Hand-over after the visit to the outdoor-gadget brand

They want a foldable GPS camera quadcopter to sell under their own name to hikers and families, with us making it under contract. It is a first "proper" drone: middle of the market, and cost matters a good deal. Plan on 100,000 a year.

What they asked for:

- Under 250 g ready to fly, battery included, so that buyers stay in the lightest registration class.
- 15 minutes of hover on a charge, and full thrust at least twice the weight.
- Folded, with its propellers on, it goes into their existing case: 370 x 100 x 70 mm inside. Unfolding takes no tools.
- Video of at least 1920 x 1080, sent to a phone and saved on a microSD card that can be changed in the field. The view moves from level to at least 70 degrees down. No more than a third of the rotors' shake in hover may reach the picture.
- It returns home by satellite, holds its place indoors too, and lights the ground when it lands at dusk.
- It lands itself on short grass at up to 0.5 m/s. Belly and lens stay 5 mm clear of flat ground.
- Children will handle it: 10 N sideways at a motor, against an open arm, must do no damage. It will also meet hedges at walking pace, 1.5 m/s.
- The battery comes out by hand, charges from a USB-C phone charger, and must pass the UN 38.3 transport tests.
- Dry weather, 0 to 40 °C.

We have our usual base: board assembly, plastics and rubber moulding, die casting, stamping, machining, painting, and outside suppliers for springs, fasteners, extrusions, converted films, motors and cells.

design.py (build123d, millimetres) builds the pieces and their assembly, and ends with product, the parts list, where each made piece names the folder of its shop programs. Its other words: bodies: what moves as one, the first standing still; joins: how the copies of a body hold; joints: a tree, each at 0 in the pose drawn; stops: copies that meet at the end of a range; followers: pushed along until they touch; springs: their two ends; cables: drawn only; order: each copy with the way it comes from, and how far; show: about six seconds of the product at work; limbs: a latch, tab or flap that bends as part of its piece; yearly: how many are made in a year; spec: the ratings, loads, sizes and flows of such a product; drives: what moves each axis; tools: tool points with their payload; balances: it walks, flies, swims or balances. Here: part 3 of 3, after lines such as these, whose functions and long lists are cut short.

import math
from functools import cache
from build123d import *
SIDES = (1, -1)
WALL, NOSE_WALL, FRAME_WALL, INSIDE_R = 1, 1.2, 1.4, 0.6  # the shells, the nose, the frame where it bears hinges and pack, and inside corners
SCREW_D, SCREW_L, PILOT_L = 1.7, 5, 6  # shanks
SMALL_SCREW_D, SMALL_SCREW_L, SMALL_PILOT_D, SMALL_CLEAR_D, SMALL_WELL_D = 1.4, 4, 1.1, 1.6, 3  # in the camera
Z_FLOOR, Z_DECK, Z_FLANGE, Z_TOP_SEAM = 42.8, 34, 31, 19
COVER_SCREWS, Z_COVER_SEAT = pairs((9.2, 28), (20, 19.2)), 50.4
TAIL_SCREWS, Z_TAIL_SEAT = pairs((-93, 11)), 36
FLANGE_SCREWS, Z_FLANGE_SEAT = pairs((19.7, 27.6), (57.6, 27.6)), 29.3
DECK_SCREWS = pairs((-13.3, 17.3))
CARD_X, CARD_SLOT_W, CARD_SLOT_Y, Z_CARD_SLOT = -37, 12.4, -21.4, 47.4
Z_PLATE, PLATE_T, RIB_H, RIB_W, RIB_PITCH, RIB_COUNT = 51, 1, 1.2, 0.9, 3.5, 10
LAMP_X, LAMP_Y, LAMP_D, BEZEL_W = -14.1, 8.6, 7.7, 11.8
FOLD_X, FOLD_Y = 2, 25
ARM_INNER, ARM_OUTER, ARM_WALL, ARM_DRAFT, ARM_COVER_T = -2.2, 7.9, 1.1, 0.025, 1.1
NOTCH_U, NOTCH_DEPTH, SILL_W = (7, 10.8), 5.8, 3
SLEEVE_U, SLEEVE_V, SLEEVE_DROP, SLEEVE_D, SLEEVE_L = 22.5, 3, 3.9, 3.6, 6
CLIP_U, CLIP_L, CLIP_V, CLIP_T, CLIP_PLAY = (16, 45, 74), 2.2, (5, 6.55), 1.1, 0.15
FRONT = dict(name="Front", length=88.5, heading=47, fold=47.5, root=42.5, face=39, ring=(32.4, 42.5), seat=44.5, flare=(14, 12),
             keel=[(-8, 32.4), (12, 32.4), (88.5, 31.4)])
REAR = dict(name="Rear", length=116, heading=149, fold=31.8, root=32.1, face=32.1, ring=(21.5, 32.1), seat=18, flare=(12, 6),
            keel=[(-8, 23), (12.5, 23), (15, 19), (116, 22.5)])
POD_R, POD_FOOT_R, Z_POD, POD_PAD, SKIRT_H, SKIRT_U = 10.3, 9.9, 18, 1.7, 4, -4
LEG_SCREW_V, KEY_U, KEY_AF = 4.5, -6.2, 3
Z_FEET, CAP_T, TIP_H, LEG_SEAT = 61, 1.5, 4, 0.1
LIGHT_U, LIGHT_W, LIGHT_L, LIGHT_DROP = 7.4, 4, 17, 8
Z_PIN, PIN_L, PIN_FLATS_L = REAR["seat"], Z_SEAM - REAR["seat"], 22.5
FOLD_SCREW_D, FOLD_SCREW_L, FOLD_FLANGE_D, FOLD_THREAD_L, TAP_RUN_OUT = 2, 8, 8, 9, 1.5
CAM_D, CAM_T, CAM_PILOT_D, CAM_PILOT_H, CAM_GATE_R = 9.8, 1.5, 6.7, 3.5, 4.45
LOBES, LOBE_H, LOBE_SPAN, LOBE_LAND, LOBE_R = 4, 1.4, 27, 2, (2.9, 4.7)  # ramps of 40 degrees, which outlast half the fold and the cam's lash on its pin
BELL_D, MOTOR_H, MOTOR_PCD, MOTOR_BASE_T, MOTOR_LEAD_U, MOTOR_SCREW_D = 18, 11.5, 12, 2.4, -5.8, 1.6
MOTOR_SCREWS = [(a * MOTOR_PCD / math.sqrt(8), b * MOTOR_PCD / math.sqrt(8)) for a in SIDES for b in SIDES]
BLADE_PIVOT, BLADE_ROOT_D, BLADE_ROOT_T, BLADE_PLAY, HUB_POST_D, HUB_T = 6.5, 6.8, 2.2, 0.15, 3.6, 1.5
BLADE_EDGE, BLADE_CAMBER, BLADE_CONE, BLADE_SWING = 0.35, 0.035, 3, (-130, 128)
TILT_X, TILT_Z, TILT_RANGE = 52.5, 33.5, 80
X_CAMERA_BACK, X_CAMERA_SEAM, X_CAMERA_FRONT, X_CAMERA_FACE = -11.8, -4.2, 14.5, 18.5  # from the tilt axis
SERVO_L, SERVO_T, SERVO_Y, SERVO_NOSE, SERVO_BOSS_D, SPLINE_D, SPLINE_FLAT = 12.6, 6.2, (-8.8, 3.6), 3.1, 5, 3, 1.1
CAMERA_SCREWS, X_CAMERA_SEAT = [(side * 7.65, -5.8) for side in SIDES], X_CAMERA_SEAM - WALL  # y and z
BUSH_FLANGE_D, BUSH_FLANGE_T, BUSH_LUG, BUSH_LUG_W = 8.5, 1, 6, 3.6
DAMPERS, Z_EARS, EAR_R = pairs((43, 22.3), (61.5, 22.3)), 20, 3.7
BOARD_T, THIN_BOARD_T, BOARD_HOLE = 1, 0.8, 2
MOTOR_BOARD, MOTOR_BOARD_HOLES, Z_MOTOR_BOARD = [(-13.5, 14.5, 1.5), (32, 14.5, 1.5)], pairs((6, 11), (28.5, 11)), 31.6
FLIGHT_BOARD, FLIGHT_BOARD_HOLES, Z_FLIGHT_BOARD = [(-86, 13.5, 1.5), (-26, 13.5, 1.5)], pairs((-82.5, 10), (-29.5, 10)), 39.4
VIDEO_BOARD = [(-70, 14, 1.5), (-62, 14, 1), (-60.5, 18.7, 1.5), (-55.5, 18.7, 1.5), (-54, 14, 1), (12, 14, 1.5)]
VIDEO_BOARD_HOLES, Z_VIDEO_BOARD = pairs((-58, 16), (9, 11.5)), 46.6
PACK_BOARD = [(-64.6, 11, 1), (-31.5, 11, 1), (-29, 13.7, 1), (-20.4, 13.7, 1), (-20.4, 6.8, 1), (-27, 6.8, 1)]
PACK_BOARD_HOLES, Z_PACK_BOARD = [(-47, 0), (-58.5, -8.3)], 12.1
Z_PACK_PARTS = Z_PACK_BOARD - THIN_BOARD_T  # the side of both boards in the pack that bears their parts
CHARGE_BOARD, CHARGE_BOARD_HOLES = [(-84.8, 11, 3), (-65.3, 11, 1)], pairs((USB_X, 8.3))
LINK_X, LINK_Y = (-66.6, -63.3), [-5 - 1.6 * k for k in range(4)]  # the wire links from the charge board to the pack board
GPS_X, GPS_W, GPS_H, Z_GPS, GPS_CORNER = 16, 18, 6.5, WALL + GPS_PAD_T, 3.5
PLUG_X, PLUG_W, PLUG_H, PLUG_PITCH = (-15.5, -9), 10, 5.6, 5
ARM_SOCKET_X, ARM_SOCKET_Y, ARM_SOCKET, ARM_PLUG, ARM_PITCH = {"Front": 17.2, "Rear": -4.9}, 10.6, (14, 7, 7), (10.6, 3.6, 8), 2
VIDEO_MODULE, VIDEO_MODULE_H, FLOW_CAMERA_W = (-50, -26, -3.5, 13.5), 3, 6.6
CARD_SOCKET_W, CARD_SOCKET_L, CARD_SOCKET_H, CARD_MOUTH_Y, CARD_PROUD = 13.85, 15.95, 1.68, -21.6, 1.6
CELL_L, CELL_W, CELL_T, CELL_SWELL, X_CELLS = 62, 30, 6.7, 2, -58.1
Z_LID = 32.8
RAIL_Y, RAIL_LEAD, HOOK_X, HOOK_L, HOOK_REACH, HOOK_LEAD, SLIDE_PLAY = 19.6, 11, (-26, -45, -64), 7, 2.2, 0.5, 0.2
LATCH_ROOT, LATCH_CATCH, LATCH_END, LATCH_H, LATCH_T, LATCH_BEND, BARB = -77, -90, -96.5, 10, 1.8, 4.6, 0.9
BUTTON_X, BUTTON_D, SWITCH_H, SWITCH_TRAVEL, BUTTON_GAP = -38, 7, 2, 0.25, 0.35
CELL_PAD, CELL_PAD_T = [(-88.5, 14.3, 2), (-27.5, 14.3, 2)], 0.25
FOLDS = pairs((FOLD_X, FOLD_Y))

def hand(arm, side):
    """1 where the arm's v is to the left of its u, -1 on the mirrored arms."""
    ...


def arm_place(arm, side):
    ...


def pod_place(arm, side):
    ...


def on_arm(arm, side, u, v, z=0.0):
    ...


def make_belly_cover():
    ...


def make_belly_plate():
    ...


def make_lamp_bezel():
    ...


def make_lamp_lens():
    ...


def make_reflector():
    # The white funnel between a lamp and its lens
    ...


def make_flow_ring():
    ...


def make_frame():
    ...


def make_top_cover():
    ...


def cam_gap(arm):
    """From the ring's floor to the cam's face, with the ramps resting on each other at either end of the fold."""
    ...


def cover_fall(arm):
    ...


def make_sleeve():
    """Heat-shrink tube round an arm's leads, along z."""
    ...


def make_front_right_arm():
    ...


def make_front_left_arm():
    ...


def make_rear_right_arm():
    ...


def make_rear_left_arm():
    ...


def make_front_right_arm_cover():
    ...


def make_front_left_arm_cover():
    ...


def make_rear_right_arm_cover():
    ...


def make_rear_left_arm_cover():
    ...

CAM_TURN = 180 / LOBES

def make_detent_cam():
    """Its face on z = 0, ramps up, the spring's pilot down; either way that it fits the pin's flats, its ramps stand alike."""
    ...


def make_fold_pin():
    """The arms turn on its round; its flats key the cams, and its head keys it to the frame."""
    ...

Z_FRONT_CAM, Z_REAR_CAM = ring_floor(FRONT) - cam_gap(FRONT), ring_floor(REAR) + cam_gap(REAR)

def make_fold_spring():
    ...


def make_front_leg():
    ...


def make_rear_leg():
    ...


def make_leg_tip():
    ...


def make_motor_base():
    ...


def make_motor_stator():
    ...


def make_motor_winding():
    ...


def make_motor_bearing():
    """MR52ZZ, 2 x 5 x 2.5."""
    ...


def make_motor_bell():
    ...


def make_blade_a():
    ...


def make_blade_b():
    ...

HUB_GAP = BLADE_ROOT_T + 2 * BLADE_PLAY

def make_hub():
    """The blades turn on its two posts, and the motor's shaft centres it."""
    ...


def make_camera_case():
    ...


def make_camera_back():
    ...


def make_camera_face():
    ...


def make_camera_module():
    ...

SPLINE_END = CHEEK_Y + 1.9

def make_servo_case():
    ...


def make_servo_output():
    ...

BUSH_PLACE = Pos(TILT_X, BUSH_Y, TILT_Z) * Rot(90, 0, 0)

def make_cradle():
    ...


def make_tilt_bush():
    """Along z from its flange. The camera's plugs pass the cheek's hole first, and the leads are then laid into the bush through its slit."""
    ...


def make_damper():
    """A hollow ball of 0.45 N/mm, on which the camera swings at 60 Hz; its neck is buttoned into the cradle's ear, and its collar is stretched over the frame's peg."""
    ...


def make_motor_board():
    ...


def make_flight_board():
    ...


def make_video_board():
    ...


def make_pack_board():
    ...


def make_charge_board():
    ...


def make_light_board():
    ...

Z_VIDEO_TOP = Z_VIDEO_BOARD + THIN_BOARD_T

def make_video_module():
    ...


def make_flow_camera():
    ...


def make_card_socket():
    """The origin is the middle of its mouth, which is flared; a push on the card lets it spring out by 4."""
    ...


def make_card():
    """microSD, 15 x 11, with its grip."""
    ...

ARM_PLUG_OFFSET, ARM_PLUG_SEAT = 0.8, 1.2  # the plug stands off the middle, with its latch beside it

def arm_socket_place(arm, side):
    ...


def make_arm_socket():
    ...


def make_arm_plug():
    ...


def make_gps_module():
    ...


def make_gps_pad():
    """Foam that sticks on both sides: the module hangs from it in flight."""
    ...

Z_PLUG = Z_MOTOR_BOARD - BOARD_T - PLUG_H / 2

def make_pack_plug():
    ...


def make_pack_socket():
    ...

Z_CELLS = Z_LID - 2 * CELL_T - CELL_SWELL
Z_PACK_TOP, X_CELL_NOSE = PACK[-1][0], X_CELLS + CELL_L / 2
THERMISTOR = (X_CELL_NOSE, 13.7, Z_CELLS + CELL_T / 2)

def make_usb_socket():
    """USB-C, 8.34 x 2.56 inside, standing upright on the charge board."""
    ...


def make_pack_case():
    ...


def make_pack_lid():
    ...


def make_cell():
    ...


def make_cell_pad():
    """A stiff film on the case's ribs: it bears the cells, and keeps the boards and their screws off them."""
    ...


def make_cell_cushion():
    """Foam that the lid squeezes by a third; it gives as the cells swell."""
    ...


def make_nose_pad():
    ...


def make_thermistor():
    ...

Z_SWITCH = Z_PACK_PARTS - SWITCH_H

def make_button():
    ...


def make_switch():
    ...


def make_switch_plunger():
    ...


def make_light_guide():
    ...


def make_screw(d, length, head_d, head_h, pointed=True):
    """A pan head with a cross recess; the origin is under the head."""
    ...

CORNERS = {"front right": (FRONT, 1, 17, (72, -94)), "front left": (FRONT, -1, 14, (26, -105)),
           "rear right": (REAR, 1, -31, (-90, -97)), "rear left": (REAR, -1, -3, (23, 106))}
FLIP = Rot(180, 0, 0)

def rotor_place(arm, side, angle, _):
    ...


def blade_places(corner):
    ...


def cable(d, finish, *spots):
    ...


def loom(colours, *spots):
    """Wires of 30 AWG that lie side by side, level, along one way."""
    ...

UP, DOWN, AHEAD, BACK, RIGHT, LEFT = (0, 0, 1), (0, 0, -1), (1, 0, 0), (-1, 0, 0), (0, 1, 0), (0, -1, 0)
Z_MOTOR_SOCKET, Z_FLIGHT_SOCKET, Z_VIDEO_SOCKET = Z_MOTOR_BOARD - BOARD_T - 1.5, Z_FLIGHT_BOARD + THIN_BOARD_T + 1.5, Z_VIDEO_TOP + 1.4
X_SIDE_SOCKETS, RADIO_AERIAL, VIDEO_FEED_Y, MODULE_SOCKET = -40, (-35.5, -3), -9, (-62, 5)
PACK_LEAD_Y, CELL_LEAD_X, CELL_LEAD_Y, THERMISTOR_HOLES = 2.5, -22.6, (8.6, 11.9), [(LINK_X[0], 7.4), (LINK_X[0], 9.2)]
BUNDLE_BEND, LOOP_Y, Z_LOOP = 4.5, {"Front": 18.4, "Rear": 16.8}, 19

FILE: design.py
def arm_cables(name):
    """Three phases and the light's twin lead, whose contacts are threaded through the arm before they go into their plug; in a front arm also an aerial."""
    arm, side, *_ = CORNERS[name]
    end, face, middle, front = arm["length"], arm["face"], arm["root"] - SLEEVE_DROP, arm is FRONT
    run, gate = arm["keel"][-1][1] + 3.3, sum(NOTCH_U) / 2

    def spot(u, v, z, way):
        return f"{name} arm", on_arm(arm, side, u, v, z), tuple(Vector(on_arm(arm, side, *way)) - Vector(on_arm(arm, side, 0, 0)))

    def bundle(radius, angle):
        """At that place in the bundle: through the sleeve, round and out of the notch, and into the body beside the hinge."""
        out, z = radius * math.cos(math.radians(angle)), middle + radius * math.sin(math.radians(angle))
        entry = (11.6 - out, side * 19.2, z) if front else (-7.6 + out, side * 19.8, z - 0.8)
        return [*(spot(u, SLEEVE_V + out, z, BACK) for u in (SLEEVE_U + SLEEVE_L / 2, SLEEVE_U - SLEEVE_L / 2, gate + BUNDLE_BEND)),
                spot(gate - out, SLEEVE_V - BUNDLE_BEND, z, LEFT), spot(gate - out, ARM_INNER - 0.4, z, LEFT), ("frame", entry, (0, -side, 0 if front else -0.3))]

    def plugged(radius, angle, pole):
        """On from there to that pole of the plug, in a free loop that takes up the fold."""
        out, up = radius * math.cos(math.radians(angle)), radius * math.sin(math.radians(angle))
        x, y, far = ARM_SOCKET_X[arm["name"]] + pole * ARM_PITCH, ARM_SOCKET_Y - ARM_PLUG_OFFSET, LOOP_Y[arm["name"]]
        down = [((15.6, 15.4 + out, middle + up - 1), (1, 0, -0.5)), ((19.4 + up, 17.6 + out, Z_MOTOR_BOARD), DOWN)] if front else []
        loop = [((x, far, Z_LOOP), DOWN), ((x, (far + y) / 2, Z_LOOP - (far - y) / 2), LEFT), ((x, y, Z_LOOP), UP), ((x, y, Z_MOTOR_BOARD - BOARD_T - ARM_PLUG_SEAT - ARM_PLUG[2]), UP)]
        return [*bundle(radius, angle), *(("frame", (a, side * b, c), (u, side * v, w)) for (a, b, c), (u, v, w) in down + loop)]

    leads = []
    for k in range(3):
        u, v = end + MOTOR_LEAD_U, ARM_INNER + 1.25 * (k - 1)
        leads.append(cable(1.1, "black", spot(u, v, Z_POD - MOTOR_BASE_T, UP), spot(u, v, run - 3.8, UP), spot(u - 3.1, v + 2.2, run, (-0.81, 0.58, 0)),
                           spot(end - 22, 2 + 1.25 * k, run, BACK), *plugged(0.85, 270 - 90 * k, 2 * (k - 1))))
    leads.append(cable(0.7, "blue", spot(end + LIGHT_U, ARM_INNER, face - 2.4, BACK), spot(end - 4, ARM_INNER, face - 2.4, BACK), spot(end - 20, 2, face - 2.4, BACK),
                       *plugged(1.15, 20, 1)))
    if front:
        z = middle + 1.8
        whip = [spot(end + 7, ARM_INNER + 3, face + 11, DOWN), spot(end + 5.6, ARM_INNER + 2.6, face + 0.2, (-0.15, -0.05, -1)),
                spot(end + 2.4, ARM_INNER + 1.5, face - 2.9, (-1, -0.1, 0)),
                spot(end - 4, ARM_INNER + 1.5, face - 2.6, BACK), spot(end - 20, 3.6, face - 2.4, BACK), *bundle(1.1, -22)]
        if side > 0:
            whip += [("frame", (10.4, 11, z), (-0.1, -1, 0)), ("frame", (6, 7.2, z), BACK), ("frame", (-16, 7.8, z), BACK), ("frame", (-26, 4.6, Z_FLIGHT_SOCKET + 2.6), (-1, -0.5, 0)),
                     ("frame", (*RADIO_AERIAL, Z_FLIGHT_SOCKET + 0.3), (-1, -0.6, -0.4))]
        else:
            whip += [("frame", (15, -11, z), (1, 0.3, 0)), ("frame", (20, -8.5, Z_FLOOR + 2), UP), ("frame", (14.5, -6, Z_VIDEO_SOCKET + 0.5), BACK),
                     ("frame", (0, -4.8, Z_VIDEO_SOCKET + 0.5), BACK), ("frame", (-14, -2.5, Z_VIDEO_SOCKET), BACK), ("frame", (VIDEO_MODULE[1], -2, Z_VIDEO_SOCKET), BACK)]
        leads.append(cable(0.8, "white", *whip))
    return leads

def body_cables():
    (tail, side_y, _), (nose, *_) = FLIGHT_BOARD
    edge, z, low = MOTOR_BOARD[1][0], Z_FLIGHT_SOCKET, Z_PACK_PARTS - 0.7

    def on(body, *spots):
        return [(body, *spot) for spot in spots]

    def side_socket(side):
        return on("frame", ((-16, side * 6.3, 38.5), BACK), ((-33, side * 17.6, z), BACK), ((X_SIDE_SOCKETS + 4.1, side * 17.6, z), BACK),
                  ((X_SIDE_SOCKETS + 1.2, side * 16.4, z), (-1, -side, 0)), ((X_SIDE_SOCKETS, side * side_y, z), (0, -side, 0)))

    leads = [
        *loom(("red", "black", "white", "yellow", "green", "blue", "orange", "black"),
              *on("frame", ((edge, 0, Z_MOTOR_SOCKET), AHEAD), ((edge + 3.6, 0, Z_MOTOR_SOCKET + 3.6), UP), ((edge, 0, Z_MOTOR_SOCKET + 7.2), BACK), ((-2, 0, 37.5), BACK),
                  ((nose + 4, 0, z), BACK), ((nose, 0, z), BACK))),
        *loom(("red", "black", "white", "yellow"),
              *on("frame", ((tail, 0, z), BACK), ((tail - 3.6, 0, (z + Z_VIDEO_SOCKET) / 2), UP), ((tail, 0, Z_VIDEO_SOCKET), AHEAD),
                  ((VIDEO_BOARD[0][0], VIDEO_FEED_Y, Z_VIDEO_SOCKET), AHEAD))),
        *loom(("red", "black", "white", "yellow", "green", "blue") * 2,
              *on("frame", ((*MODULE_SOCKET, Z_VIDEO_SOCKET), AHEAD), ((VIDEO_MODULE[0], MODULE_SOCKET[1], Z_VIDEO_SOCKET), AHEAD))),
        cable(1.1, "black", *on("frame", ((-FLOW_CAMERA_W / 2, 0, Z_VIDEO_SOCKET), BACK), ((VIDEO_MODULE[1], 0.5, Z_VIDEO_SOCKET), BACK))),
        *loom(("red", "black", "white", "yellow", "green", "blue"),
              *on("frame", ((GPS_X + 7, -5, Z_GPS + 4.8), UP), ((33.4, -7.3, 28), UP), ((33.4, -7, 34), UP), ((29, -6.3, 38.5), BACK)), *side_socket(-1)),
        *loom(("orange", "red", "brown"), ("camera", (TILT_X, SERVO_Y[1], TILT_Z - 0.7), RIGHT),
              *on("frame", ((TILT_X, 16.2, TILT_Z - 0.7), RIGHT), ((TILT_X - 1, 18.4, TILT_Z - 0.7), (-1, 1, 0)), ((TILT_X - 3.2, 19.3, TILT_Z - 0.7), BACK),
                  ((38, 18.5, 36), (-1, -0.2, 0.2)), ((33.8, 12, 38), (-0.2, -1, 0.1)), ((28.5, 6.3, 38.5), BACK)),
              *side_socket(1)),
        cable(1.1, "black", ("camera", (TILT_X + 5, 4.7, TILT_Z + 0.5), BACK), ("camera", (TILT_X + 0.5, 8.7, TILT_Z + 0.5), RIGHT),
              *on("frame", ((TILT_X + 0.5, 16.1, TILT_Z + 0.5), RIGHT), ((TILT_X - 3.5, 19.9, TILT_Z + 1.5), (-1, 0, 0.3)), ((32, 17.5, 40), (-1, -0.2, 0)),
                  ((24, 10, 40.4), (-0.2, -1, 0)),
                  ((22, 4.5, 44.5), (-0.3, -0.4, 1)), ((16, 4.4, Z_VIDEO_SOCKET), BACK), ((0, 4.6, Z_VIDEO_SOCKET), BACK), ((-14, 2.6, Z_VIDEO_SOCKET), BACK),
                  ((VIDEO_MODULE[1], 4, Z_VIDEO_SOCKET), BACK))),
    ]
    front = PACK_BOARD[-1][0]
    for side, colour in zip(SIDES, ("red", "black")):
        y = side * PACK_LEAD_Y
        leads.append(cable(1.5, colour, *on("pack", ((front - 1, y, low), AHEAD), ((front + 4.5, y, low + 5.5), UP), ((front + 4.5, y, Z_PLUG - PLUG_H / 2), UP))))
        for k, colour in enumerate(("blue", "red") if side > 0 else ("black", "blue")):  # each cell's two leads, soldered ahead of the cells while the pack is open
            y, z = side * CELL_LEAD_Y[k if side > 0 else 1 - k], Z_CELLS + (k + 0.5) * CELL_T
            leads.append(cable(1.5, colour, *on("pack", ((X_CELL_NOSE, y, z), AHEAD), ((CELL_LEAD_X, y, z + X_CELL_NOSE - CELL_LEAD_X), DOWN), ((CELL_LEAD_X, y, Z_PACK_BOARD), DOWN))))
    for y, colour in zip(LINK_Y, ("red", "black", "blue", "white")):
        (x0, x1), z = LINK_X, Z_PACK_PARTS
        leads.append(cable(0.5, colour, *on("pack", ((x0, y, z), DOWN), (((x0 + x1) / 2, y, z - (x1 - x0) / 2), AHEAD), ((x1, y, z), UP))))
    for (x, y), beside in zip(THERMISTOR_HOLES, (-0.3, 0.3)):
        (nose, bead_y, bead_z), gap = THERMISTOR, Z_PACK_BOARD + 1.3
        leads.append(cable(0.4, "white", *on("pack", ((x, y, Z_PACK_BOARD), UP), ((x + 1.3, y, gap), AHEAD), ((nose - 8, 10.6 + beside, gap), AHEAD), ((nose - 1.2, bead_y + beside, gap), AHEAD),
                                             ((nose + 0.4, bead_y + beside, Z_CELLS + 0.4), UP), ((nose + 0.4, bead_y + beside, bead_z - 2), UP))))
    return leads


def copies(name, *numbers):
    return [f"{name}-{number}" for number in numbers]


def put(what, way=None, travel=20):
    step = {"put": [what] if isinstance(what, str) else what}
    return {**step, "from": list(way), "travel": travel} if way else step


def made(folder, material, finish):
    return {"folder": folder, "material": material, "finish": finish}


def bought(name, grams, material, finish, threads=None):
    return {"bought": name, "grams": grams, "material": material, "finish": finish, **({"threads": threads} if threads else {})}


def thread(male, d, pitch, start, end):
    return {"male": male, "d": d, "pitch": pitch, "from": list(start), "to": list(end)}


GREY, SILVER, BLACK, SMOKE = "#a3a7aa plastic", "#c2c0c2 paint", "#2b2c31 plastic", "#454b59 plastic"
MOTOR = "brushless outrunner motor 1405, 2200 rpm/V, 7.4 V, 4 A"
SERVO = "micro servo 1.7 g, 5 V, 0.15 A, geared 240:1"
SWITCH = "tactile switch 5.2 x 5.2 x 2, 12 V 50 mA"
CONNECTOR = "battery blade connector, 2 poles, 20 A"
ARM_CONNECTOR = "latching wire-to-board connector, 5 poles at 2.0, 4 A"

pieces = {
    "Frame": made("frame", "ABS", GREY), "Top cover": made("top_cover", "ABS", GREY), "Belly cover": made("belly_cover", "ABS", GREY),
    "Belly plate": made("belly_plate", "ABS", SILVER), "Lamp bezel": made("lamp_bezel", "PC", BLACK), "Lamp lens": made("lamp_lens", "PC", "clear"),
    "Reflector": made("reflector", "PC", "white plastic"), "Flow ring": made("flow_ring", "PC", BLACK),
    **{f"{name.capitalize()} {part}": made(f"{name} {part}".replace(" ", "_"), material, GREY)
       for name in CORNERS for part, material in (("arm", "PC-ABS"), ("arm cover", "ABS"))},
    "Fold pin": {**made("fold_pin", "aluminium 5052-H32", "aluminium"), "threads": [thread(False, FOLD_SCREW_D, 0.4, (0, 0, 0), (0, 0, FOLD_THREAD_L))]},
    "Detent cam": made("detent_cam", "acetal (POM)", "white plastic"),
    "Fold spring": made("fold_spring", "stainless steel 304", "stainless steel"),
    "Front leg": made("front_leg", "ABS", GREY), "Rear leg": made("rear_leg", "ABS", GREY), "Leg tip": made("leg_tip", "PC", SMOKE),
    "Hub": made("hub", "PA6-GF30", BLACK), "Blade A": made("blade_a", "PA6", BLACK), "Blade B": made("blade_b", "PA6", BLACK),
    "Cradle": made("cradle", "ABS", GREY), "Damper": made("damper", "silicone", "black rubber"), "Tilt bush": made("tilt_bush", "ABS", BLACK),
    "Camera case": made("camera_case", "ABS", SILVER), "Camera back": made("camera_back", "ABS", SILVER), "Camera face": made("camera_face", "ABS", "#55545a plastic"),
    "Pack case": made("pack_case", "PC-ABS V0", GREY), "Pack lid": made("pack_lid", "PC-ABS V0", GREY), "Button": made("button", "ABS", GREY),
    "Light guide": made("light_guide", "PC", "clear"), "Cell pad": made("cell_pad", "PC", BLACK),
    "Cell cushion": made("cell_cushion", "foam", "black rubber"), "Nose pad": made("nose_pad", "foam", "black rubber"), "GPS pad": made("gps_pad", "foam", "black rubber"),
    **{f"{name} board": made(f"{name.lower()}_board", "FR4", "green") for name in ("Motor", "Flight", "Video", "Pack", "Charge", "Light")},
    "Motor base": bought(MOTOR, 1.2, "aluminium", "aluminium", [thread(False, MOTOR_SCREW_D, 0.35, (u, v, 0), (u, v, -MOTOR_BASE_T)) for u, v in MOTOR_SCREWS]),
    "Motor stator": bought(MOTOR, 2.5, "steel", "blackened steel"), "Motor winding": bought(MOTOR, 1.4, "copper", "copper"),
    "Motor bearing": bought(MOTOR, 0.2, "steel", "steel"),
    "Motor bell": bought(MOTOR, 4.2, "aluminium", "#b9b6b6 paint", [thread(False, 1.6, 0.35, (side * BLADE_PIVOT, 0, -MOTOR_H),
                                                                           (side * BLADE_PIVOT, 0, 2 - MOTOR_H)) for side in SIDES]),
    "Servo case": bought(SERVO, 1.6, "plastic", "white plastic"),
    "Servo output": bought(SERVO, 0.1, "plastic", "white plastic", [thread(False, 1.4, 0.3, (0, -SPLINE_END, 0), (0, 5 - SPLINE_END, 0))]),
    "Camera module": bought("USB camera module 2048 x 1152 with M8 lens, 5 V 0.5 W", 2.2, "plastic", "black plastic"),
    "Flow camera": bought("downward camera module 640 x 480 with lens and plug-in lead, 3.3 V 0.1 W", 0.3, "plastic", "#30343e plastic"),
    "Video module": bought("camera processor module, USB 2.0 high speed, H.264 2048 x 1152 at 25 frames/s, optical flow, 5 GHz Wi-Fi, 5 V 1.5 W", 2.4, "steel", "nickel"),
    "GPS module": bought("GPS and compass module 18 x 18 with patch aerial, 5 V 0.2 W", 7, "ceramic", "#c9b79c plastic"),
    "Card socket": bought("microSD socket, push-push, DM3AT", 0.4, "steel", "steel"), "Card": bought("microSD memory card", 0.25, "plastic", "#dfe3c6 plastic"),
    "Cell": bought("lithium polymer pouch cell 673062, 3.7 V 1250 mAh 15 C, with taped tabs and insulated leads", 24.2, "aluminium foil", "aluminium"),
    "Thermistor": bought("NTC thermistor 10k with leads", 0.05, "plastic", "black plastic"),
    "Arm socket": bought(f"{ARM_CONNECTOR}, upright socket", 0.55, "plastic", "white plastic"), "Arm plug": bought(f"{ARM_CONNECTOR}, plug", 0.3, "plastic", "white plastic"),
    "Pack plug": bought(f"{CONNECTOR}, plug", 0.8, "plastic", "black plastic"), "Pack socket": bought(f"{CONNECTOR}, socket", 0.9, "plastic", "black plastic"),
    "Switch": bought(SWITCH, 0.1, "steel", "steel"), "Switch plunger": bought(SWITCH, 0.01, "plastic", "black plastic"),
    "USB socket": bought("USB-C receptacle, upright, 6 pins, 5 V 3 A", 0.5, "steel", "nickel"),
    "Sleeve": bought("heat-shrink sleeve 3.6 x 6", 0.02, "rubber", "black rubber"),
    **{name: {"bought": f"TAPPING {SCREW_D}x{SCREW_L}", "finish": "nickel"} for name in ("Belly screw", "Top screw", "Leg screw", "Board screw")},
    "Camera screw": {"bought": f"TAPPING {SMALL_SCREW_D}x{SMALL_SCREW_L}", "finish": "nickel"},
    # Motor, hub, fold and servo screws are set with thread lock, which no join lists
    "Motor screw": {"bought": f"ISO7045 M{MOTOR_SCREW_D}x4", "finish": "nickel"}, "Hub screw": {"bought": "ISO7045 M1.6x6", "finish": "nickel"},
    "Fold screw": bought("wafer-head screw M2 x 8, head 8", 0.5, "steel", "nickel", [thread(True, FOLD_SCREW_D, 0.4, (0, 0, 0), (0, 0, -FOLD_SCREW_L))]),
    "Servo screw": bought("flange-head screw M1.4 x 4", 0.15, "steel", "nickel", [thread(True, 1.4, 0.3, (0, 0, 0), (0, 0, -4))]),
}

bodies = {
    "frame": ["Frame-1"],
    "card": ["Card-1"],
    "camera": ["Camera case-1", "Camera back-1", "Camera face-1", "Camera module-1", "Servo case-1", *copies("Camera screw", 1, 2)],
    "pack": ["Pack case-1", "Pack lid-1", "Cell-1", "Cell-2", "Pack board-1", "Charge board-1", "Pack socket-1", "USB socket-1", "Switch-1", "Cell pad-1", "Light guide-1",
             "Cell cushion-1", "Nose pad-1", "Thermistor-1", *copies("Board screw", 13, 14, 15, 16)],
    "button": ["Button-1"],
    "plunger": ["Switch plunger-1"],
}
joins = [
    ["Belly plate-1", "Belly cover-1", "glue"],
    ["Lamp bezel-1", "Belly plate-1", "glue"], ["Flow ring-1", "Belly plate-1", "glue"],
    ["Lamp lens-1", "Belly plate-1", "glue"], ["Lamp lens-2", "Belly plate-1", "glue"], ["Reflector-1", "Lamp lens-1", "glue"], ["Reflector-2", "Lamp lens-2", "glue"],
    ["GPS pad-1", "Top cover-1", "glue"], ["GPS module-1", "GPS pad-1", "glue"],
    # The video module, both cameras, the servo and the cells are stuck on by double-sided tape
    ["Video module-1", "Video board-1", "glue"], ["Flow camera-1", "Video board-1", "glue"], ["Card socket-1", "Video board-1", "solder"], ["Pack plug-1", "Motor board-1", "solder"],
    ["Switch-1", "Pack board-1", "solder"], ["USB socket-1", "Charge board-1", "solder"],
    ["Camera face-1", "Camera case-1", "glue"], ["Camera module-1", "Camera case-1", "glue"], ["Servo case-1", "Camera back-1", "glue"],
    ["Pack lid-1", "Pack case-1", "weld"],
    ["Light guide-1", "Pack case-1", "glue"], ["Cell pad-1", "Pack case-1", "glue"], ["Cell-1", "Cell pad-1", "glue"], ["Cell-2", "Cell-1", "glue"],
    ["Cell cushion-1", "Cell-2", "glue"], ["Nose pad-1", "Cell-1", "glue"], ["Thermistor-1", "Cell-1", "glue"],
]
joints = [
    {"name": "tilt", "type": "hinge", "on": "frame", "moves": "camera", "at": [TILT_X, 0, TILT_Z], "axis": LEFT, "range": [0, TILT_RANGE]},
    {"name": "card", "type": "slide", "on": "frame", "moves": "card", "at": [CARD_X, CARD_MOUTH_Y, Z_VIDEO_TOP], "axis": LEFT, "range": [0, 16], "loose": True},
    {"name": "pack", "type": "slide", "on": "frame", "moves": "pack", "at": [X_CELLS, 0, Z_LID], "axis": BACK, "range": [0, 75], "comes_out": True,
     "after": {"right latch": LATCH_BEND, "left latch": LATCH_BEND}},
    {"name": "button", "type": "slide", "on": "pack", "moves": "button", "at": [BUTTON_X, 0, Z_PACK_TOP], "axis": UP, "range": [0, BUTTON_GAP + SWITCH_TRAVEL]},
    {"name": "plunger", "type": "slide", "on": "pack", "moves": "plunger", "at": [BUTTON_X, 0, Z_SWITCH], "axis": UP, "range": [0, SWITCH_TRAVEL]},
]
drives = [{"joint": "tilt", "by": ["Servo output-1", "Servo case-1"], "rated": 0.006, "peak": 0.015, "speed": 30}]
stops = [{"joint": "pack", "at": 0, "between": ["Pack case-1", "Frame-1"]}, {"joint": "button", "at": 0, "between": ["Button-1", "Pack case-1"]},
         {"joint": "plunger", "at": SWITCH_TRAVEL, "between": ["Switch plunger-1", "Switch-1"]}]
followers = [{"joint": "plunger", "between": ["Switch plunger-1", "Button-1"], "toward": -1}]
springs, arm_groups, hinge_steps, rotor_steps = [], [], {"Front": [], "Rear": []}, []
straight, trailing, folded = {}, {}, {}

for n, (name, corner) in enumerate(CORNERS.items(), 1):
    arm, side, angle, swings = corner
    link, strip, leg = f"{name.capitalize()} arm-1", f"{name.capitalize()} arm cover-1", f"{arm['name']} leg-{2 - n % 2}"
    motor = [f"Motor base-{n}", f"Motor stator-{n}", f"Motor winding-{n}", *copies("Motor bearing", 2 * n - 1, 2 * n)]
    motor_screws, leg_screws, hub_screws = copies("Motor screw", *range(4 * n - 3, 4 * n + 1)), copies("Leg screw", 2 * n - 1, 2 * n), copies("Hub screw", 2 * n - 1, 2 * n)
    blades = copies("Blade A" if hand(arm, side) < 0 else "Blade B", *((1, 2) if arm is FRONT else (3, 4)))
    fold, rotor, cam, pivot = f"{name} fold", f"{name} rotor", f"{name} cam", [FOLD_X, side * FOLD_Y, arm["ring"][0]]
    bodies[f"{name} arm"] = [link, strip, leg, f"Leg tip-{n}", f"Light board-{n}", f"Sleeve-{n}", *motor, *motor_screws, *leg_screws]
    bodies[rotor], bodies[cam] = [f"Motor bell-{n}", f"Hub-{n}", *hub_screws], [f"Detent cam-{n}"]
    joins.append([strip, link, "glue"])  # solvent cement, run into both seams of the hooked cover, makes the channel a tube that doesn't twist
    joins += [[f"Leg tip-{n}", leg, "glue"], [f"Light board-{n}", link, "glue"], [f"Sleeve-{n}", link, "glue"], [f"Arm socket-{n}", "Motor board-1", "solder"],
              [f"Arm plug-{n}", f"Arm socket-{n}", "snap"], [f"Damper-{n}", "Frame-1", "press"], [f"Damper-{n}", "Cradle-1", "snap"]]
    trailing.update({rotor: -hand(arm, side) * (side * arm["heading"] + 90 - angle)})
    parked = {rotor: trailing[rotor]}
    joints.append({"name": rotor, "type": "hinge", "on": f"{name} arm", "moves": rotor, "at": list(rotor_place(*corner).position), "axis": [0, 0, -hand(arm, side)]})
    for k, (blade, place, swing) in enumerate(zip(blades, blade_places(corner), swings), 1):
        hinge = f"{name} blade {k}"
        bodies[hinge], straight[hinge] = [blade], -swing
        ends = sorted(-hand(arm, side) * limit - swing for limit in BLADE_SWING)
        joints.append({"name": hinge, "type": "hinge", "on": rotor, "moves": hinge, "at": list(place.position), "axis": UP, "range": ends,
                       "after": {f"{name} blade {3 - k}": -swings[2 - k]}, "holds_by": "load"})
        stops += [{"joint": hinge, "at": end, "between": [blade, f"Hub-{n}"]} for end in ends]
        parked[hinge] = (-84 if k == 1 else 84) - swing
    trailing.update(parked)
    folded[fold] = arm["fold"]
    joints += [{"name": fold, "type": "hinge", "on": "frame", "moves": f"{name} arm", "at": pivot, "axis": [0, 0, -hand(arm, side)], "range": [0, arm["fold"]],
                "after": parked, "holds_by": [f"Detent cam-{n}", link]},
               {"name": cam, "type": "slide", "on": "frame", "moves": cam, "at": pivot, "axis": DOWN if arm is FRONT else UP, "range": [0, round(2 * LOBE_H - cam_gap(arm) + 0.05, 2)]}]
    followers.append({"joint": cam, "between": [f"Detent cam-{n}", link], "toward": -1})
    stops += [{"joint": fold, "at": end, "between": [link, "Frame-1"]} for end in (0, arm["fold"])]
    if arm is REAR:
        stops.append({"joint": fold, "at": 0, "between": [link, "Top cover-1"]})
    drives.append({"joint": rotor, "by": [f"Motor stator-{n}", f"Motor bell-{n}"], "rated": 0.01, "peak": 0.016, "speed": 72000})
    unhook = Vector(on_arm(arm, side, CLIP_L - 0.1, 0, -cover_fall(arm) * (CLIP_L - 0.1))) - Vector(on_arm(arm, side, 0, 0))
    arm_groups += [{"group": f"{name} propeller", "steps": [put(f"Hub-{n}"), put(blades, UP, 10)]},
                   {"group": f"{name} leg", "steps": [put(leg), put(f"Leg tip-{n}", UP, 8)]},
                   {"group": f"{name} arm", "steps": [put(link), put([*motor, f"Motor bell-{n}"], DOWN), put(motor_screws, UP, 30), put([f"Light board-{n}", f"Sleeve-{n}"], UP),
                                                      {"put": [strip], "path": [list(unhook), [0, 0, 20]]}, put(f"@{name} leg", UP), put(leg_screws, UP, 40)]}]
    hinge_steps[arm["name"]].append(put(f"@{name} arm", DOWN, 70))
    rotor_steps += [put(f"@{name} propeller", DOWN, 10), put(hub_screws, DOWN, 12)]

for n, (x, y) in enumerate(FOLDS, 1):
    front, rear = (f"{end} {'right' if y > 0 else 'left'} cam" for end in ("front", "rear"))
    springs.append({"copy": f"Fold spring-{n}", "from": [rear, [x, y, Z_REAR_CAM + CAM_T]], "to": [front, [x, y, Z_FRONT_CAM - CAM_T]]})

order = [
    *arm_groups,
    {"group": "camera front", "steps": [put("Camera case-1"), put("Camera module-1", BACK, 30), put("Camera face-1", AHEAD, 10)]},
    {"group": "camera", "steps": [put("Camera back-1"), {"put": ["Servo case-1", "Servo output-1"], "path": [[0, 0, 0.01], [15, 0, 0]]}, put("@camera front", AHEAD),
                                  put(copies("Camera screw", 1, 2), BACK, 12)]},
    {"group": "cradle", "steps": [put("Cradle-1"), put(copies("Damper", 1, 2, 3, 4), UP, 8), {"put": ["@camera"], "path": [[0, 2.1, 0], [35, 0, 0]]},
                                  put("Tilt bush-1", RIGHT, 12), put("Camera screw-3", RIGHT, 10), put("Servo screw-1", LEFT, 10)]},
    {"group": "motor board", "steps": [put("Motor board-1"), put(["Pack plug-1", *copies("Arm socket", 1, 2, 3, 4)], DOWN, 8)]},
    {"group": "video board", "steps": [put("Video board-1"), put(["Card socket-1", "Video module-1", "Flow camera-1"], UP, 8)]},
    {"group": "top", "steps": [put("Top cover-1"), put("GPS pad-1", UP, 35), put("GPS module-1", UP, 35)]},
    {"group": "plate", "steps": [put("Belly plate-1"), put(["Lamp bezel-1", "Flow ring-1"], UP, 6), put(copies("Lamp lens", 1, 2), DOWN, 6),
                                 put(copies("Reflector", 1, 2), DOWN, 6)]},
    {"group": "belly", "steps": [put("Belly cover-1"), put("@plate", UP, 10)]},
    {"group": "pack board", "steps": [put("Pack board-1"), put(["Switch-1", "Switch plunger-1"], DOWN, 6)]},
    {"group": "charge board", "steps": [put("Charge board-1"), put("USB socket-1", DOWN, 6)]},
    {"group": "cells", "steps": [put("Cell-1"), put("Cell-2", UP, 10), put("Cell cushion-1", UP, 5), put("Nose pad-1", AHEAD, 5)]},
    {"group": "pack", "steps": [put("Pack case-1"), put(["Button-1", "Light guide-1"], UP, 30), put("@pack board", UP, 30), put("@charge board", UP, 30),
                                put(copies("Board screw", 13, 14, 15, 16), UP, 30),
                                put(["Pack socket-1", "Cell pad-1"], UP, 25), put("@cells", UP, 25), put("Thermistor-1", UP, 20), put("Pack lid-1", UP, 25)]},
    put("Frame-1"), put("Flight board-1", UP), put(copies("Board screw", 5, 6, 7, 8), UP),
    put("@motor board", DOWN), put(copies("Board screw", 1, 2, 3, 4), DOWN),
    put("@cradle", DOWN, 35),
    put(copies("Fold pin", 1, 2), UP, 35), *hinge_steps["Front"], put(copies("Detent cam", 1, 2), DOWN, 30), put(copies("Fold spring", 1, 2), DOWN, 30),
    put(copies("Detent cam", 3, 4), DOWN), *hinge_steps["Rear"], put(copies("Fold screw", 1, 2), DOWN, 12), put(copies("Arm plug", 1, 2, 3, 4), DOWN, 12),
    put("@top", DOWN, 25), put(copies("Top screw", 1, 2, 3, 4, 5, 6), UP, 30),
    put("@video board", UP, 12), put(copies("Board screw", 9, 10, 11, 12), UP, 12),
    put("@belly", UP), put(copies("Belly screw", 1, 2, 3, 4), UP, 12), put(copies("Belly screw", 5, 6), DOWN, 12), put("Card-1", LEFT),
    *rotor_steps, put("@pack", BACK, 95),
]

# Supply rails and what hangs on them:
#   7.4 V, 16 A peak, 4.7 A in hover: two cells, the pack board's slow 15 A fuse, protection in the return and power switch in the plus, the blade connector, the motor board.
#   Charging: 5 V 1.5 A from the USB-C socket on the pack's charge board, raised to 8.4 V at 0.8 A and led by wire links to the pack board, behind its fuse and protection.
#   The charger balances the two cells, and stops below 0 and above 43 degrees C at the cell.
#   Each motor (3.7 A peak) has a sensorless three-phase drive of its own on the motor board, limited to 4 A by its shunt and amplifier, and three wires of 26 AWG through its arm
#   to a latching plug; no brakes, no encoders. Each leg light (15 mA) hangs on the same plug by a twin lead, behind the motor board's 0.2 A resettable fuse.
#   5 V, 1 A: the flight board's converter, fed through a 1.5 A fuse by the 8-way lead that also carries the four speed signals and the motor board's current and temperature. It feeds the tilt servo (3-way lead),
#   the GPS and compass module (6-way lead) and the video board (4-way lead), which feeds the two lamps and the video module (12-way lead, also for the card).
#   The camera (4-way lead through the tilt bush), the flow camera and the 5 GHz aerial plug into the video module; the hand controller's link is on 2.4 GHz.
#   3.3 V: a regulator each on the flight board (controller, gyro, barometer, radio), the motor board (four controllers), the video board (card) and the pack board (gauge).
#   Stop: the pack's button opens its power switch and so cuts all drives; the hand controller's stop acts through the radio. No fan: the rotors cool the vents.
cables = [*(lead for name in CORNERS for lead in arm_cables(name)), *body_cables()]

rotor_names = [f"{name} rotor" for name in CORNERS]
product = {
    "name": "Folding GPS camera quadcopter",
    "yearly": 100000,
    "pieces": pieces, "bodies": bodies, "joins": joins, "joints": joints, "stops": stops, "followers": followers, "springs": springs, "drives": drives,
    "limbs": [{"name": f"{name} latch", "of": "Pack lid-1", "box": [[LATCH_END - 1, min(side * 17.5, side * 21), Z_LID - LATCH_H],
                                                                    [LATCH_ROOT - 0.5, max(side * 17.5, side * 21), Z_DECK]],
               "at": [LATCH_ROOT - 0.5, side * (RAIL_Y - LATCH_T / 2), Z_LID], "axis": [0, 0, side], "range": [0, LATCH_BEND]} for name, side in (("right", 1), ("left", -1))],
    "tools": [{"on": "Camera module-1", "at": [TILT_X + X_CAMERA_FACE, 0, TILT_Z], "payload_kg": 0}],
    "balances": True,
    "cables": cables,
    "order": order,
    "show": [
        {"move": trailing, "seconds": 0.6},
        {"move": folded, "seconds": 1},
        {"move": {fold: 0 for fold in folded}, "seconds": 1},
        {"move": straight, "seconds": 0.5},
        {"move": {"button": BUTTON_GAP + SWITCH_TRAVEL}, "seconds": 0.1},
        {"move": {"button": 0}, "seconds": 0.1},
        {"light": True, "seconds": 0.2},
        {"move": {**{rotor: trailing[rotor] + 1440 for rotor in rotor_names}, "tilt": TILT_RANGE}, "seconds": 2, "steady": True},
        {"move": {**{rotor: trailing[rotor] + 2520 for rotor in rotor_names}, "tilt": 0}, "seconds": 1.5, "steady": True},
    ],
    "spec": {"grams": 250, "volts": 7.4, "watts": 35, "run_hours": 0.25,
             "loads": [{"on": f"Motor base-{n}", "newtons": 1.5, "way": DOWN} for n in range(1, 5)]},  # each rotor's full thrust
}

if __name__ == "__main__":
    corners = list(CORNERS.values())
    pods = [pod_place(arm, side) for arm, side, *_ in corners]
    faces = [pod_place(arm, side) * Pos(0, 0, arm["face"]) for arm, side, *_ in corners]
    motors = [pod * Pos(0, 0, Z_POD) for pod in pods]
    rotors = [rotor_place(*corner) for corner in corners]
    camera = Pos(TILT_X, 0, TILT_Z)
    screw, small_screw = make_screw(SCREW_D, SCREW_L, 3.2, 1.4), make_screw(SMALL_SCREW_D, SMALL_SCREW_L, 2.7, 1.16)
    motor_screw, hub_screw, fold_screw = make_screw(MOTOR_SCREW_D, 4, 3.2, 1.3, False), make_screw(1.6, 6, 3.2, 1.3, False), make_screw(FOLD_SCREW_D, FOLD_SCREW_L, FOLD_FLANGE_D, 1, False)
    lens, pin, cam, spring, tip, light = make_lamp_lens(), make_fold_pin(), Rot(0, 0, -CAM_TURN) * make_detent_cam(), make_fold_spring(), make_leg_tip(), make_light_board()
    front_leg, rear_leg, blade_a, blade_b, hub = make_front_leg(), make_rear_leg(), make_blade_a(), make_blade_b(), make_hub()
    base, stator, winding, bearing, bell = make_motor_base(), make_motor_stator(), make_motor_winding(), make_motor_bearing(), make_motor_bell()
    damper, cell, reflector, sleeve = make_damper(), make_cell(), make_reflector(), make_sleeve()
    arm_socket, arm_plug = make_arm_socket(), make_arm_plug()
    assembly = Compound(children=[
        Pos() * make_frame(),  # Frame-1
        Pos() * make_top_cover(),  # Top cover-1
        Pos() * make_belly_cover(),  # Belly cover-1
        Pos() * make_belly_plate(),  # Belly plate-1
        Pos(LAMP_X, 0, Z_PLATE + PLATE_T) * make_lamp_bezel(),  # Lamp bezel-1
        *[Pos(LAMP_X, side * LAMP_Y, Z_PLATE) * lens for side in SIDES],  # Lamp lens
        *[Pos(LAMP_X, side * LAMP_Y, Z_PLATE - 1) * reflector for side in SIDES],  # Reflector
        Pos(0, 0, Z_PLATE + PLATE_T) * make_flow_ring(),  # Flow ring-1
        arm_place(FRONT, 1) * make_front_right_arm(),  # Front right arm-1
        arm_place(FRONT, -1) * make_front_left_arm(),  # Front left arm-1
        arm_place(REAR, 1) * make_rear_right_arm(),  # Rear right arm-1
        arm_place(REAR, -1) * make_rear_left_arm(),  # Rear left arm-1
        arm_place(FRONT, 1) * make_front_right_arm_cover(),  # Front right arm cover-1
        arm_place(FRONT, -1) * make_front_left_arm_cover(),  # Front left arm cover-1
        arm_place(REAR, 1) * make_rear_right_arm_cover(),  # Rear right arm cover-1
        arm_place(REAR, -1) * make_rear_left_arm_cover(),  # Rear left arm cover-1
        *[Pos(x, y, Z_PIN) * pin for x, y in FOLDS],  # Fold pin
        *[Pos(x, y, Z_FRONT_CAM) * cam for x, y in FOLDS],  # Detent cam
        *[Pos(x, y, Z_REAR_CAM) * Rot(0, 180, 0) * cam for x, y in FOLDS],  # Detent cam
        *[Pos(x, y, Z_REAR_CAM + CAM_T) * spring for x, y in FOLDS],  # Fold spring
        *[face * front_leg for face in faces[:2]],  # Front leg
        *[face * rear_leg for face in faces[2:]],  # Rear leg
        *[pod * Pos(0, 0, Z_FEET - TIP_H) * tip for pod in pods],  # Leg tip
        *[face * Pos(LIGHT_U + THIN_BOARD_T, 0, -LIGHT_DROP) * Rot(0, -90, 0) * light for face in faces],  # Light board
        *[arm_place(arm, side) * Pos(SLEEVE_U, hand(arm, side) * SLEEVE_V, arm["root"] - SLEEVE_DROP) * Rot(0, 90, 0) * sleeve for arm, side, *_ in corners],  # Sleeve
        *[motor * base for motor in motors],  # Motor base
        *[motor * stator for motor in motors],  # Motor stator
        *[motor * winding for motor in motors],  # Motor winding
        *[motor * Pos(0, 0, z) * bearing for motor in motors for z in (-2.5, -9)],  # Motor bearing
        *[rotor * bell for rotor in rotors],  # Motor bell
        *[rotor * Pos(0, 0, -MOTOR_H) * hub for rotor in rotors],  # Hub
        *[place * blade_a for corner in corners[1:3] for place in blade_places(corner)],  # Blade A
        *[place * blade_b for corner in corners[::3] for place in blade_places(corner)],  # Blade B
        Pos() * make_cradle(),  # Cradle-1
        *[Pos(x, y, Z_EARS) * damper for x, y in DAMPERS],  # Damper
        BUSH_PLACE * make_tilt_bush(),  # Tilt bush-1
        camera * make_camera_case(),  # Camera case-1
        camera * make_camera_back(),  # Camera back-1
        camera * make_camera_face(),  # Camera face-1
        camera * make_camera_module(),  # Camera module-1
        camera * make_servo_case(),  # Servo case-1
        camera * make_servo_output(),  # Servo output-1
        Pos(0, 0, Z_MOTOR_BOARD) * FLIP * make_motor_board(),  # Motor board-1
        Pos(0, 0, Z_PLUG) * make_pack_plug(),  # Pack plug-1
        *[arm_socket_place(arm, side) * arm_socket for arm, side, *_ in corners],  # Arm socket
        *[arm_socket_place(arm, side) * arm_plug for arm, side, *_ in corners],  # Arm plug
        Pos(0, 0, Z_FLIGHT_BOARD) * make_flight_board(),  # Flight board-1
        Pos(0, 0, Z_VIDEO_BOARD) * make_video_board(),  # Video board-1
        Pos(0, 0, Z_VIDEO_TOP) * make_video_module(),  # Video module-1
        Pos(0, 0, Z_VIDEO_TOP) * make_flow_camera(),  # Flow camera-1
        Pos(CARD_X, CARD_MOUTH_Y, Z_VIDEO_TOP) * make_card_socket(),  # Card socket-1
        Pos(CARD_X, CARD_MOUTH_Y, Z_VIDEO_TOP) * make_card(),  # Card-1
        Pos(GPS_X, 0, WALL) * make_gps_pad(),  # GPS pad-1
        Pos(GPS_X, 0, Z_GPS) * make_gps_module(),  # GPS module-1
        Pos() * make_pack_case(),  # Pack case-1
        Pos() * make_pack_lid(),  # Pack lid-1

        *[Pos(X_CELLS, 0, Z_CELLS + k * CELL_T) * cell for k in range(2)],  # Cell
        Pos(0, 0, Z_CELLS - CELL_PAD_T) * make_cell_pad(),  # Cell pad-1
        Pos(0, 0, Z_CELLS + 2 * CELL_T) * make_cell_cushion(),  # Cell cushion-1
        Pos(X_CELL_NOSE, 0, Z_CELLS + CELL_T) * Rot(0, 90, 0) * make_nose_pad(),  # Nose pad-1
        Pos(THERMISTOR) * Rot(0, 90, 0) * make_thermistor(),  # Thermistor-1
        Pos(0, 0, Z_PACK_BOARD) * FLIP * make_pack_board(),  # Pack board-1
        Pos(0, 0, Z_PACK_BOARD) * FLIP * make_charge_board(),  # Charge board-1
        Pos(0, 0, Z_PLUG) * make_pack_socket(),  # Pack socket-1
        Pos(BUTTON_X, 0, Z_SWITCH) * make_switch(),  # Switch-1
        Pos() * make_usb_socket(),  # USB socket-1
        Pos(BUTTON_X, 0, Z_SWITCH) * make_switch_plunger(),  # Switch plunger-1
        Pos(BUTTON_X, 0, Z_PACK_TOP) * make_button(),  # Button-1
        Pos(0, 0, Z_PACK_TOP) * make_light_guide(),  # Light guide-1
        *[Pos(x, y, Z_COVER_SEAT) * screw for x, y in COVER_SCREWS],  # Belly screw
        *[Pos(x, y, Z_TAIL_SEAT) * FLIP * screw for x, y in TAIL_SCREWS],  # Belly screw
        *[Pos(x, y, Z_FLANGE_SEAT) * screw for x, y in FLANGE_SCREWS],  # Top screw
        *[Pos(x, y, Z_DECK + WALL) * screw for x, y in DECK_SCREWS],  # Top screw
        *[face * Pos(0, side * LEG_SCREW_V, LEG_SEAT) * screw for face in faces for side in SIDES],  # Leg screw
        *[motor * Pos(u, v, POD_PAD) * motor_screw for motor in motors for u, v in MOTOR_SCREWS],  # Motor screw
        *[rotor * Pos(side * BLADE_PIVOT, 0, -MOTOR_H - HUB_GAP - HUB_T) * FLIP * hub_screw for rotor in rotors for side in SIDES],  # Hub screw
        *[Pos(x, y, Z_MOTOR_BOARD - BOARD_T) * FLIP * screw for x, y in MOTOR_BOARD_HOLES],  # Board screw
        *[Pos(x, y, Z_FLIGHT_BOARD + THIN_BOARD_T) * screw for x, y in FLIGHT_BOARD_HOLES],  # Board screw
        *[Pos(x, y, Z_VIDEO_TOP) * screw for x, y in VIDEO_BOARD_HOLES],  # Board screw
        *[Pos(x, y, Z_PACK_BOARD) * screw for x, y in PACK_BOARD_HOLES + CHARGE_BOARD_HOLES],  # Board screw
        *[Pos(x, y, Z_PIN) * FLIP * fold_screw for x, y in FOLDS],  # Fold screw
        *[camera * Pos(X_CAMERA_SEAT, y, z) * Rot(0, -90, 0) * small_screw for y, z in CAMERA_SCREWS],  # Camera screw
        BUSH_PLACE * Pos(0, -BUSH_LUG, -BUSH_FLANGE_T) * FLIP * small_screw,  # Camera screw
        camera * Pos(0, -SPLINE_END - 0.1) * Rot(90, 0, 0) * make_screw(1.4, 4, 4.6, 0.9, False),  # Servo screw-1
    ])
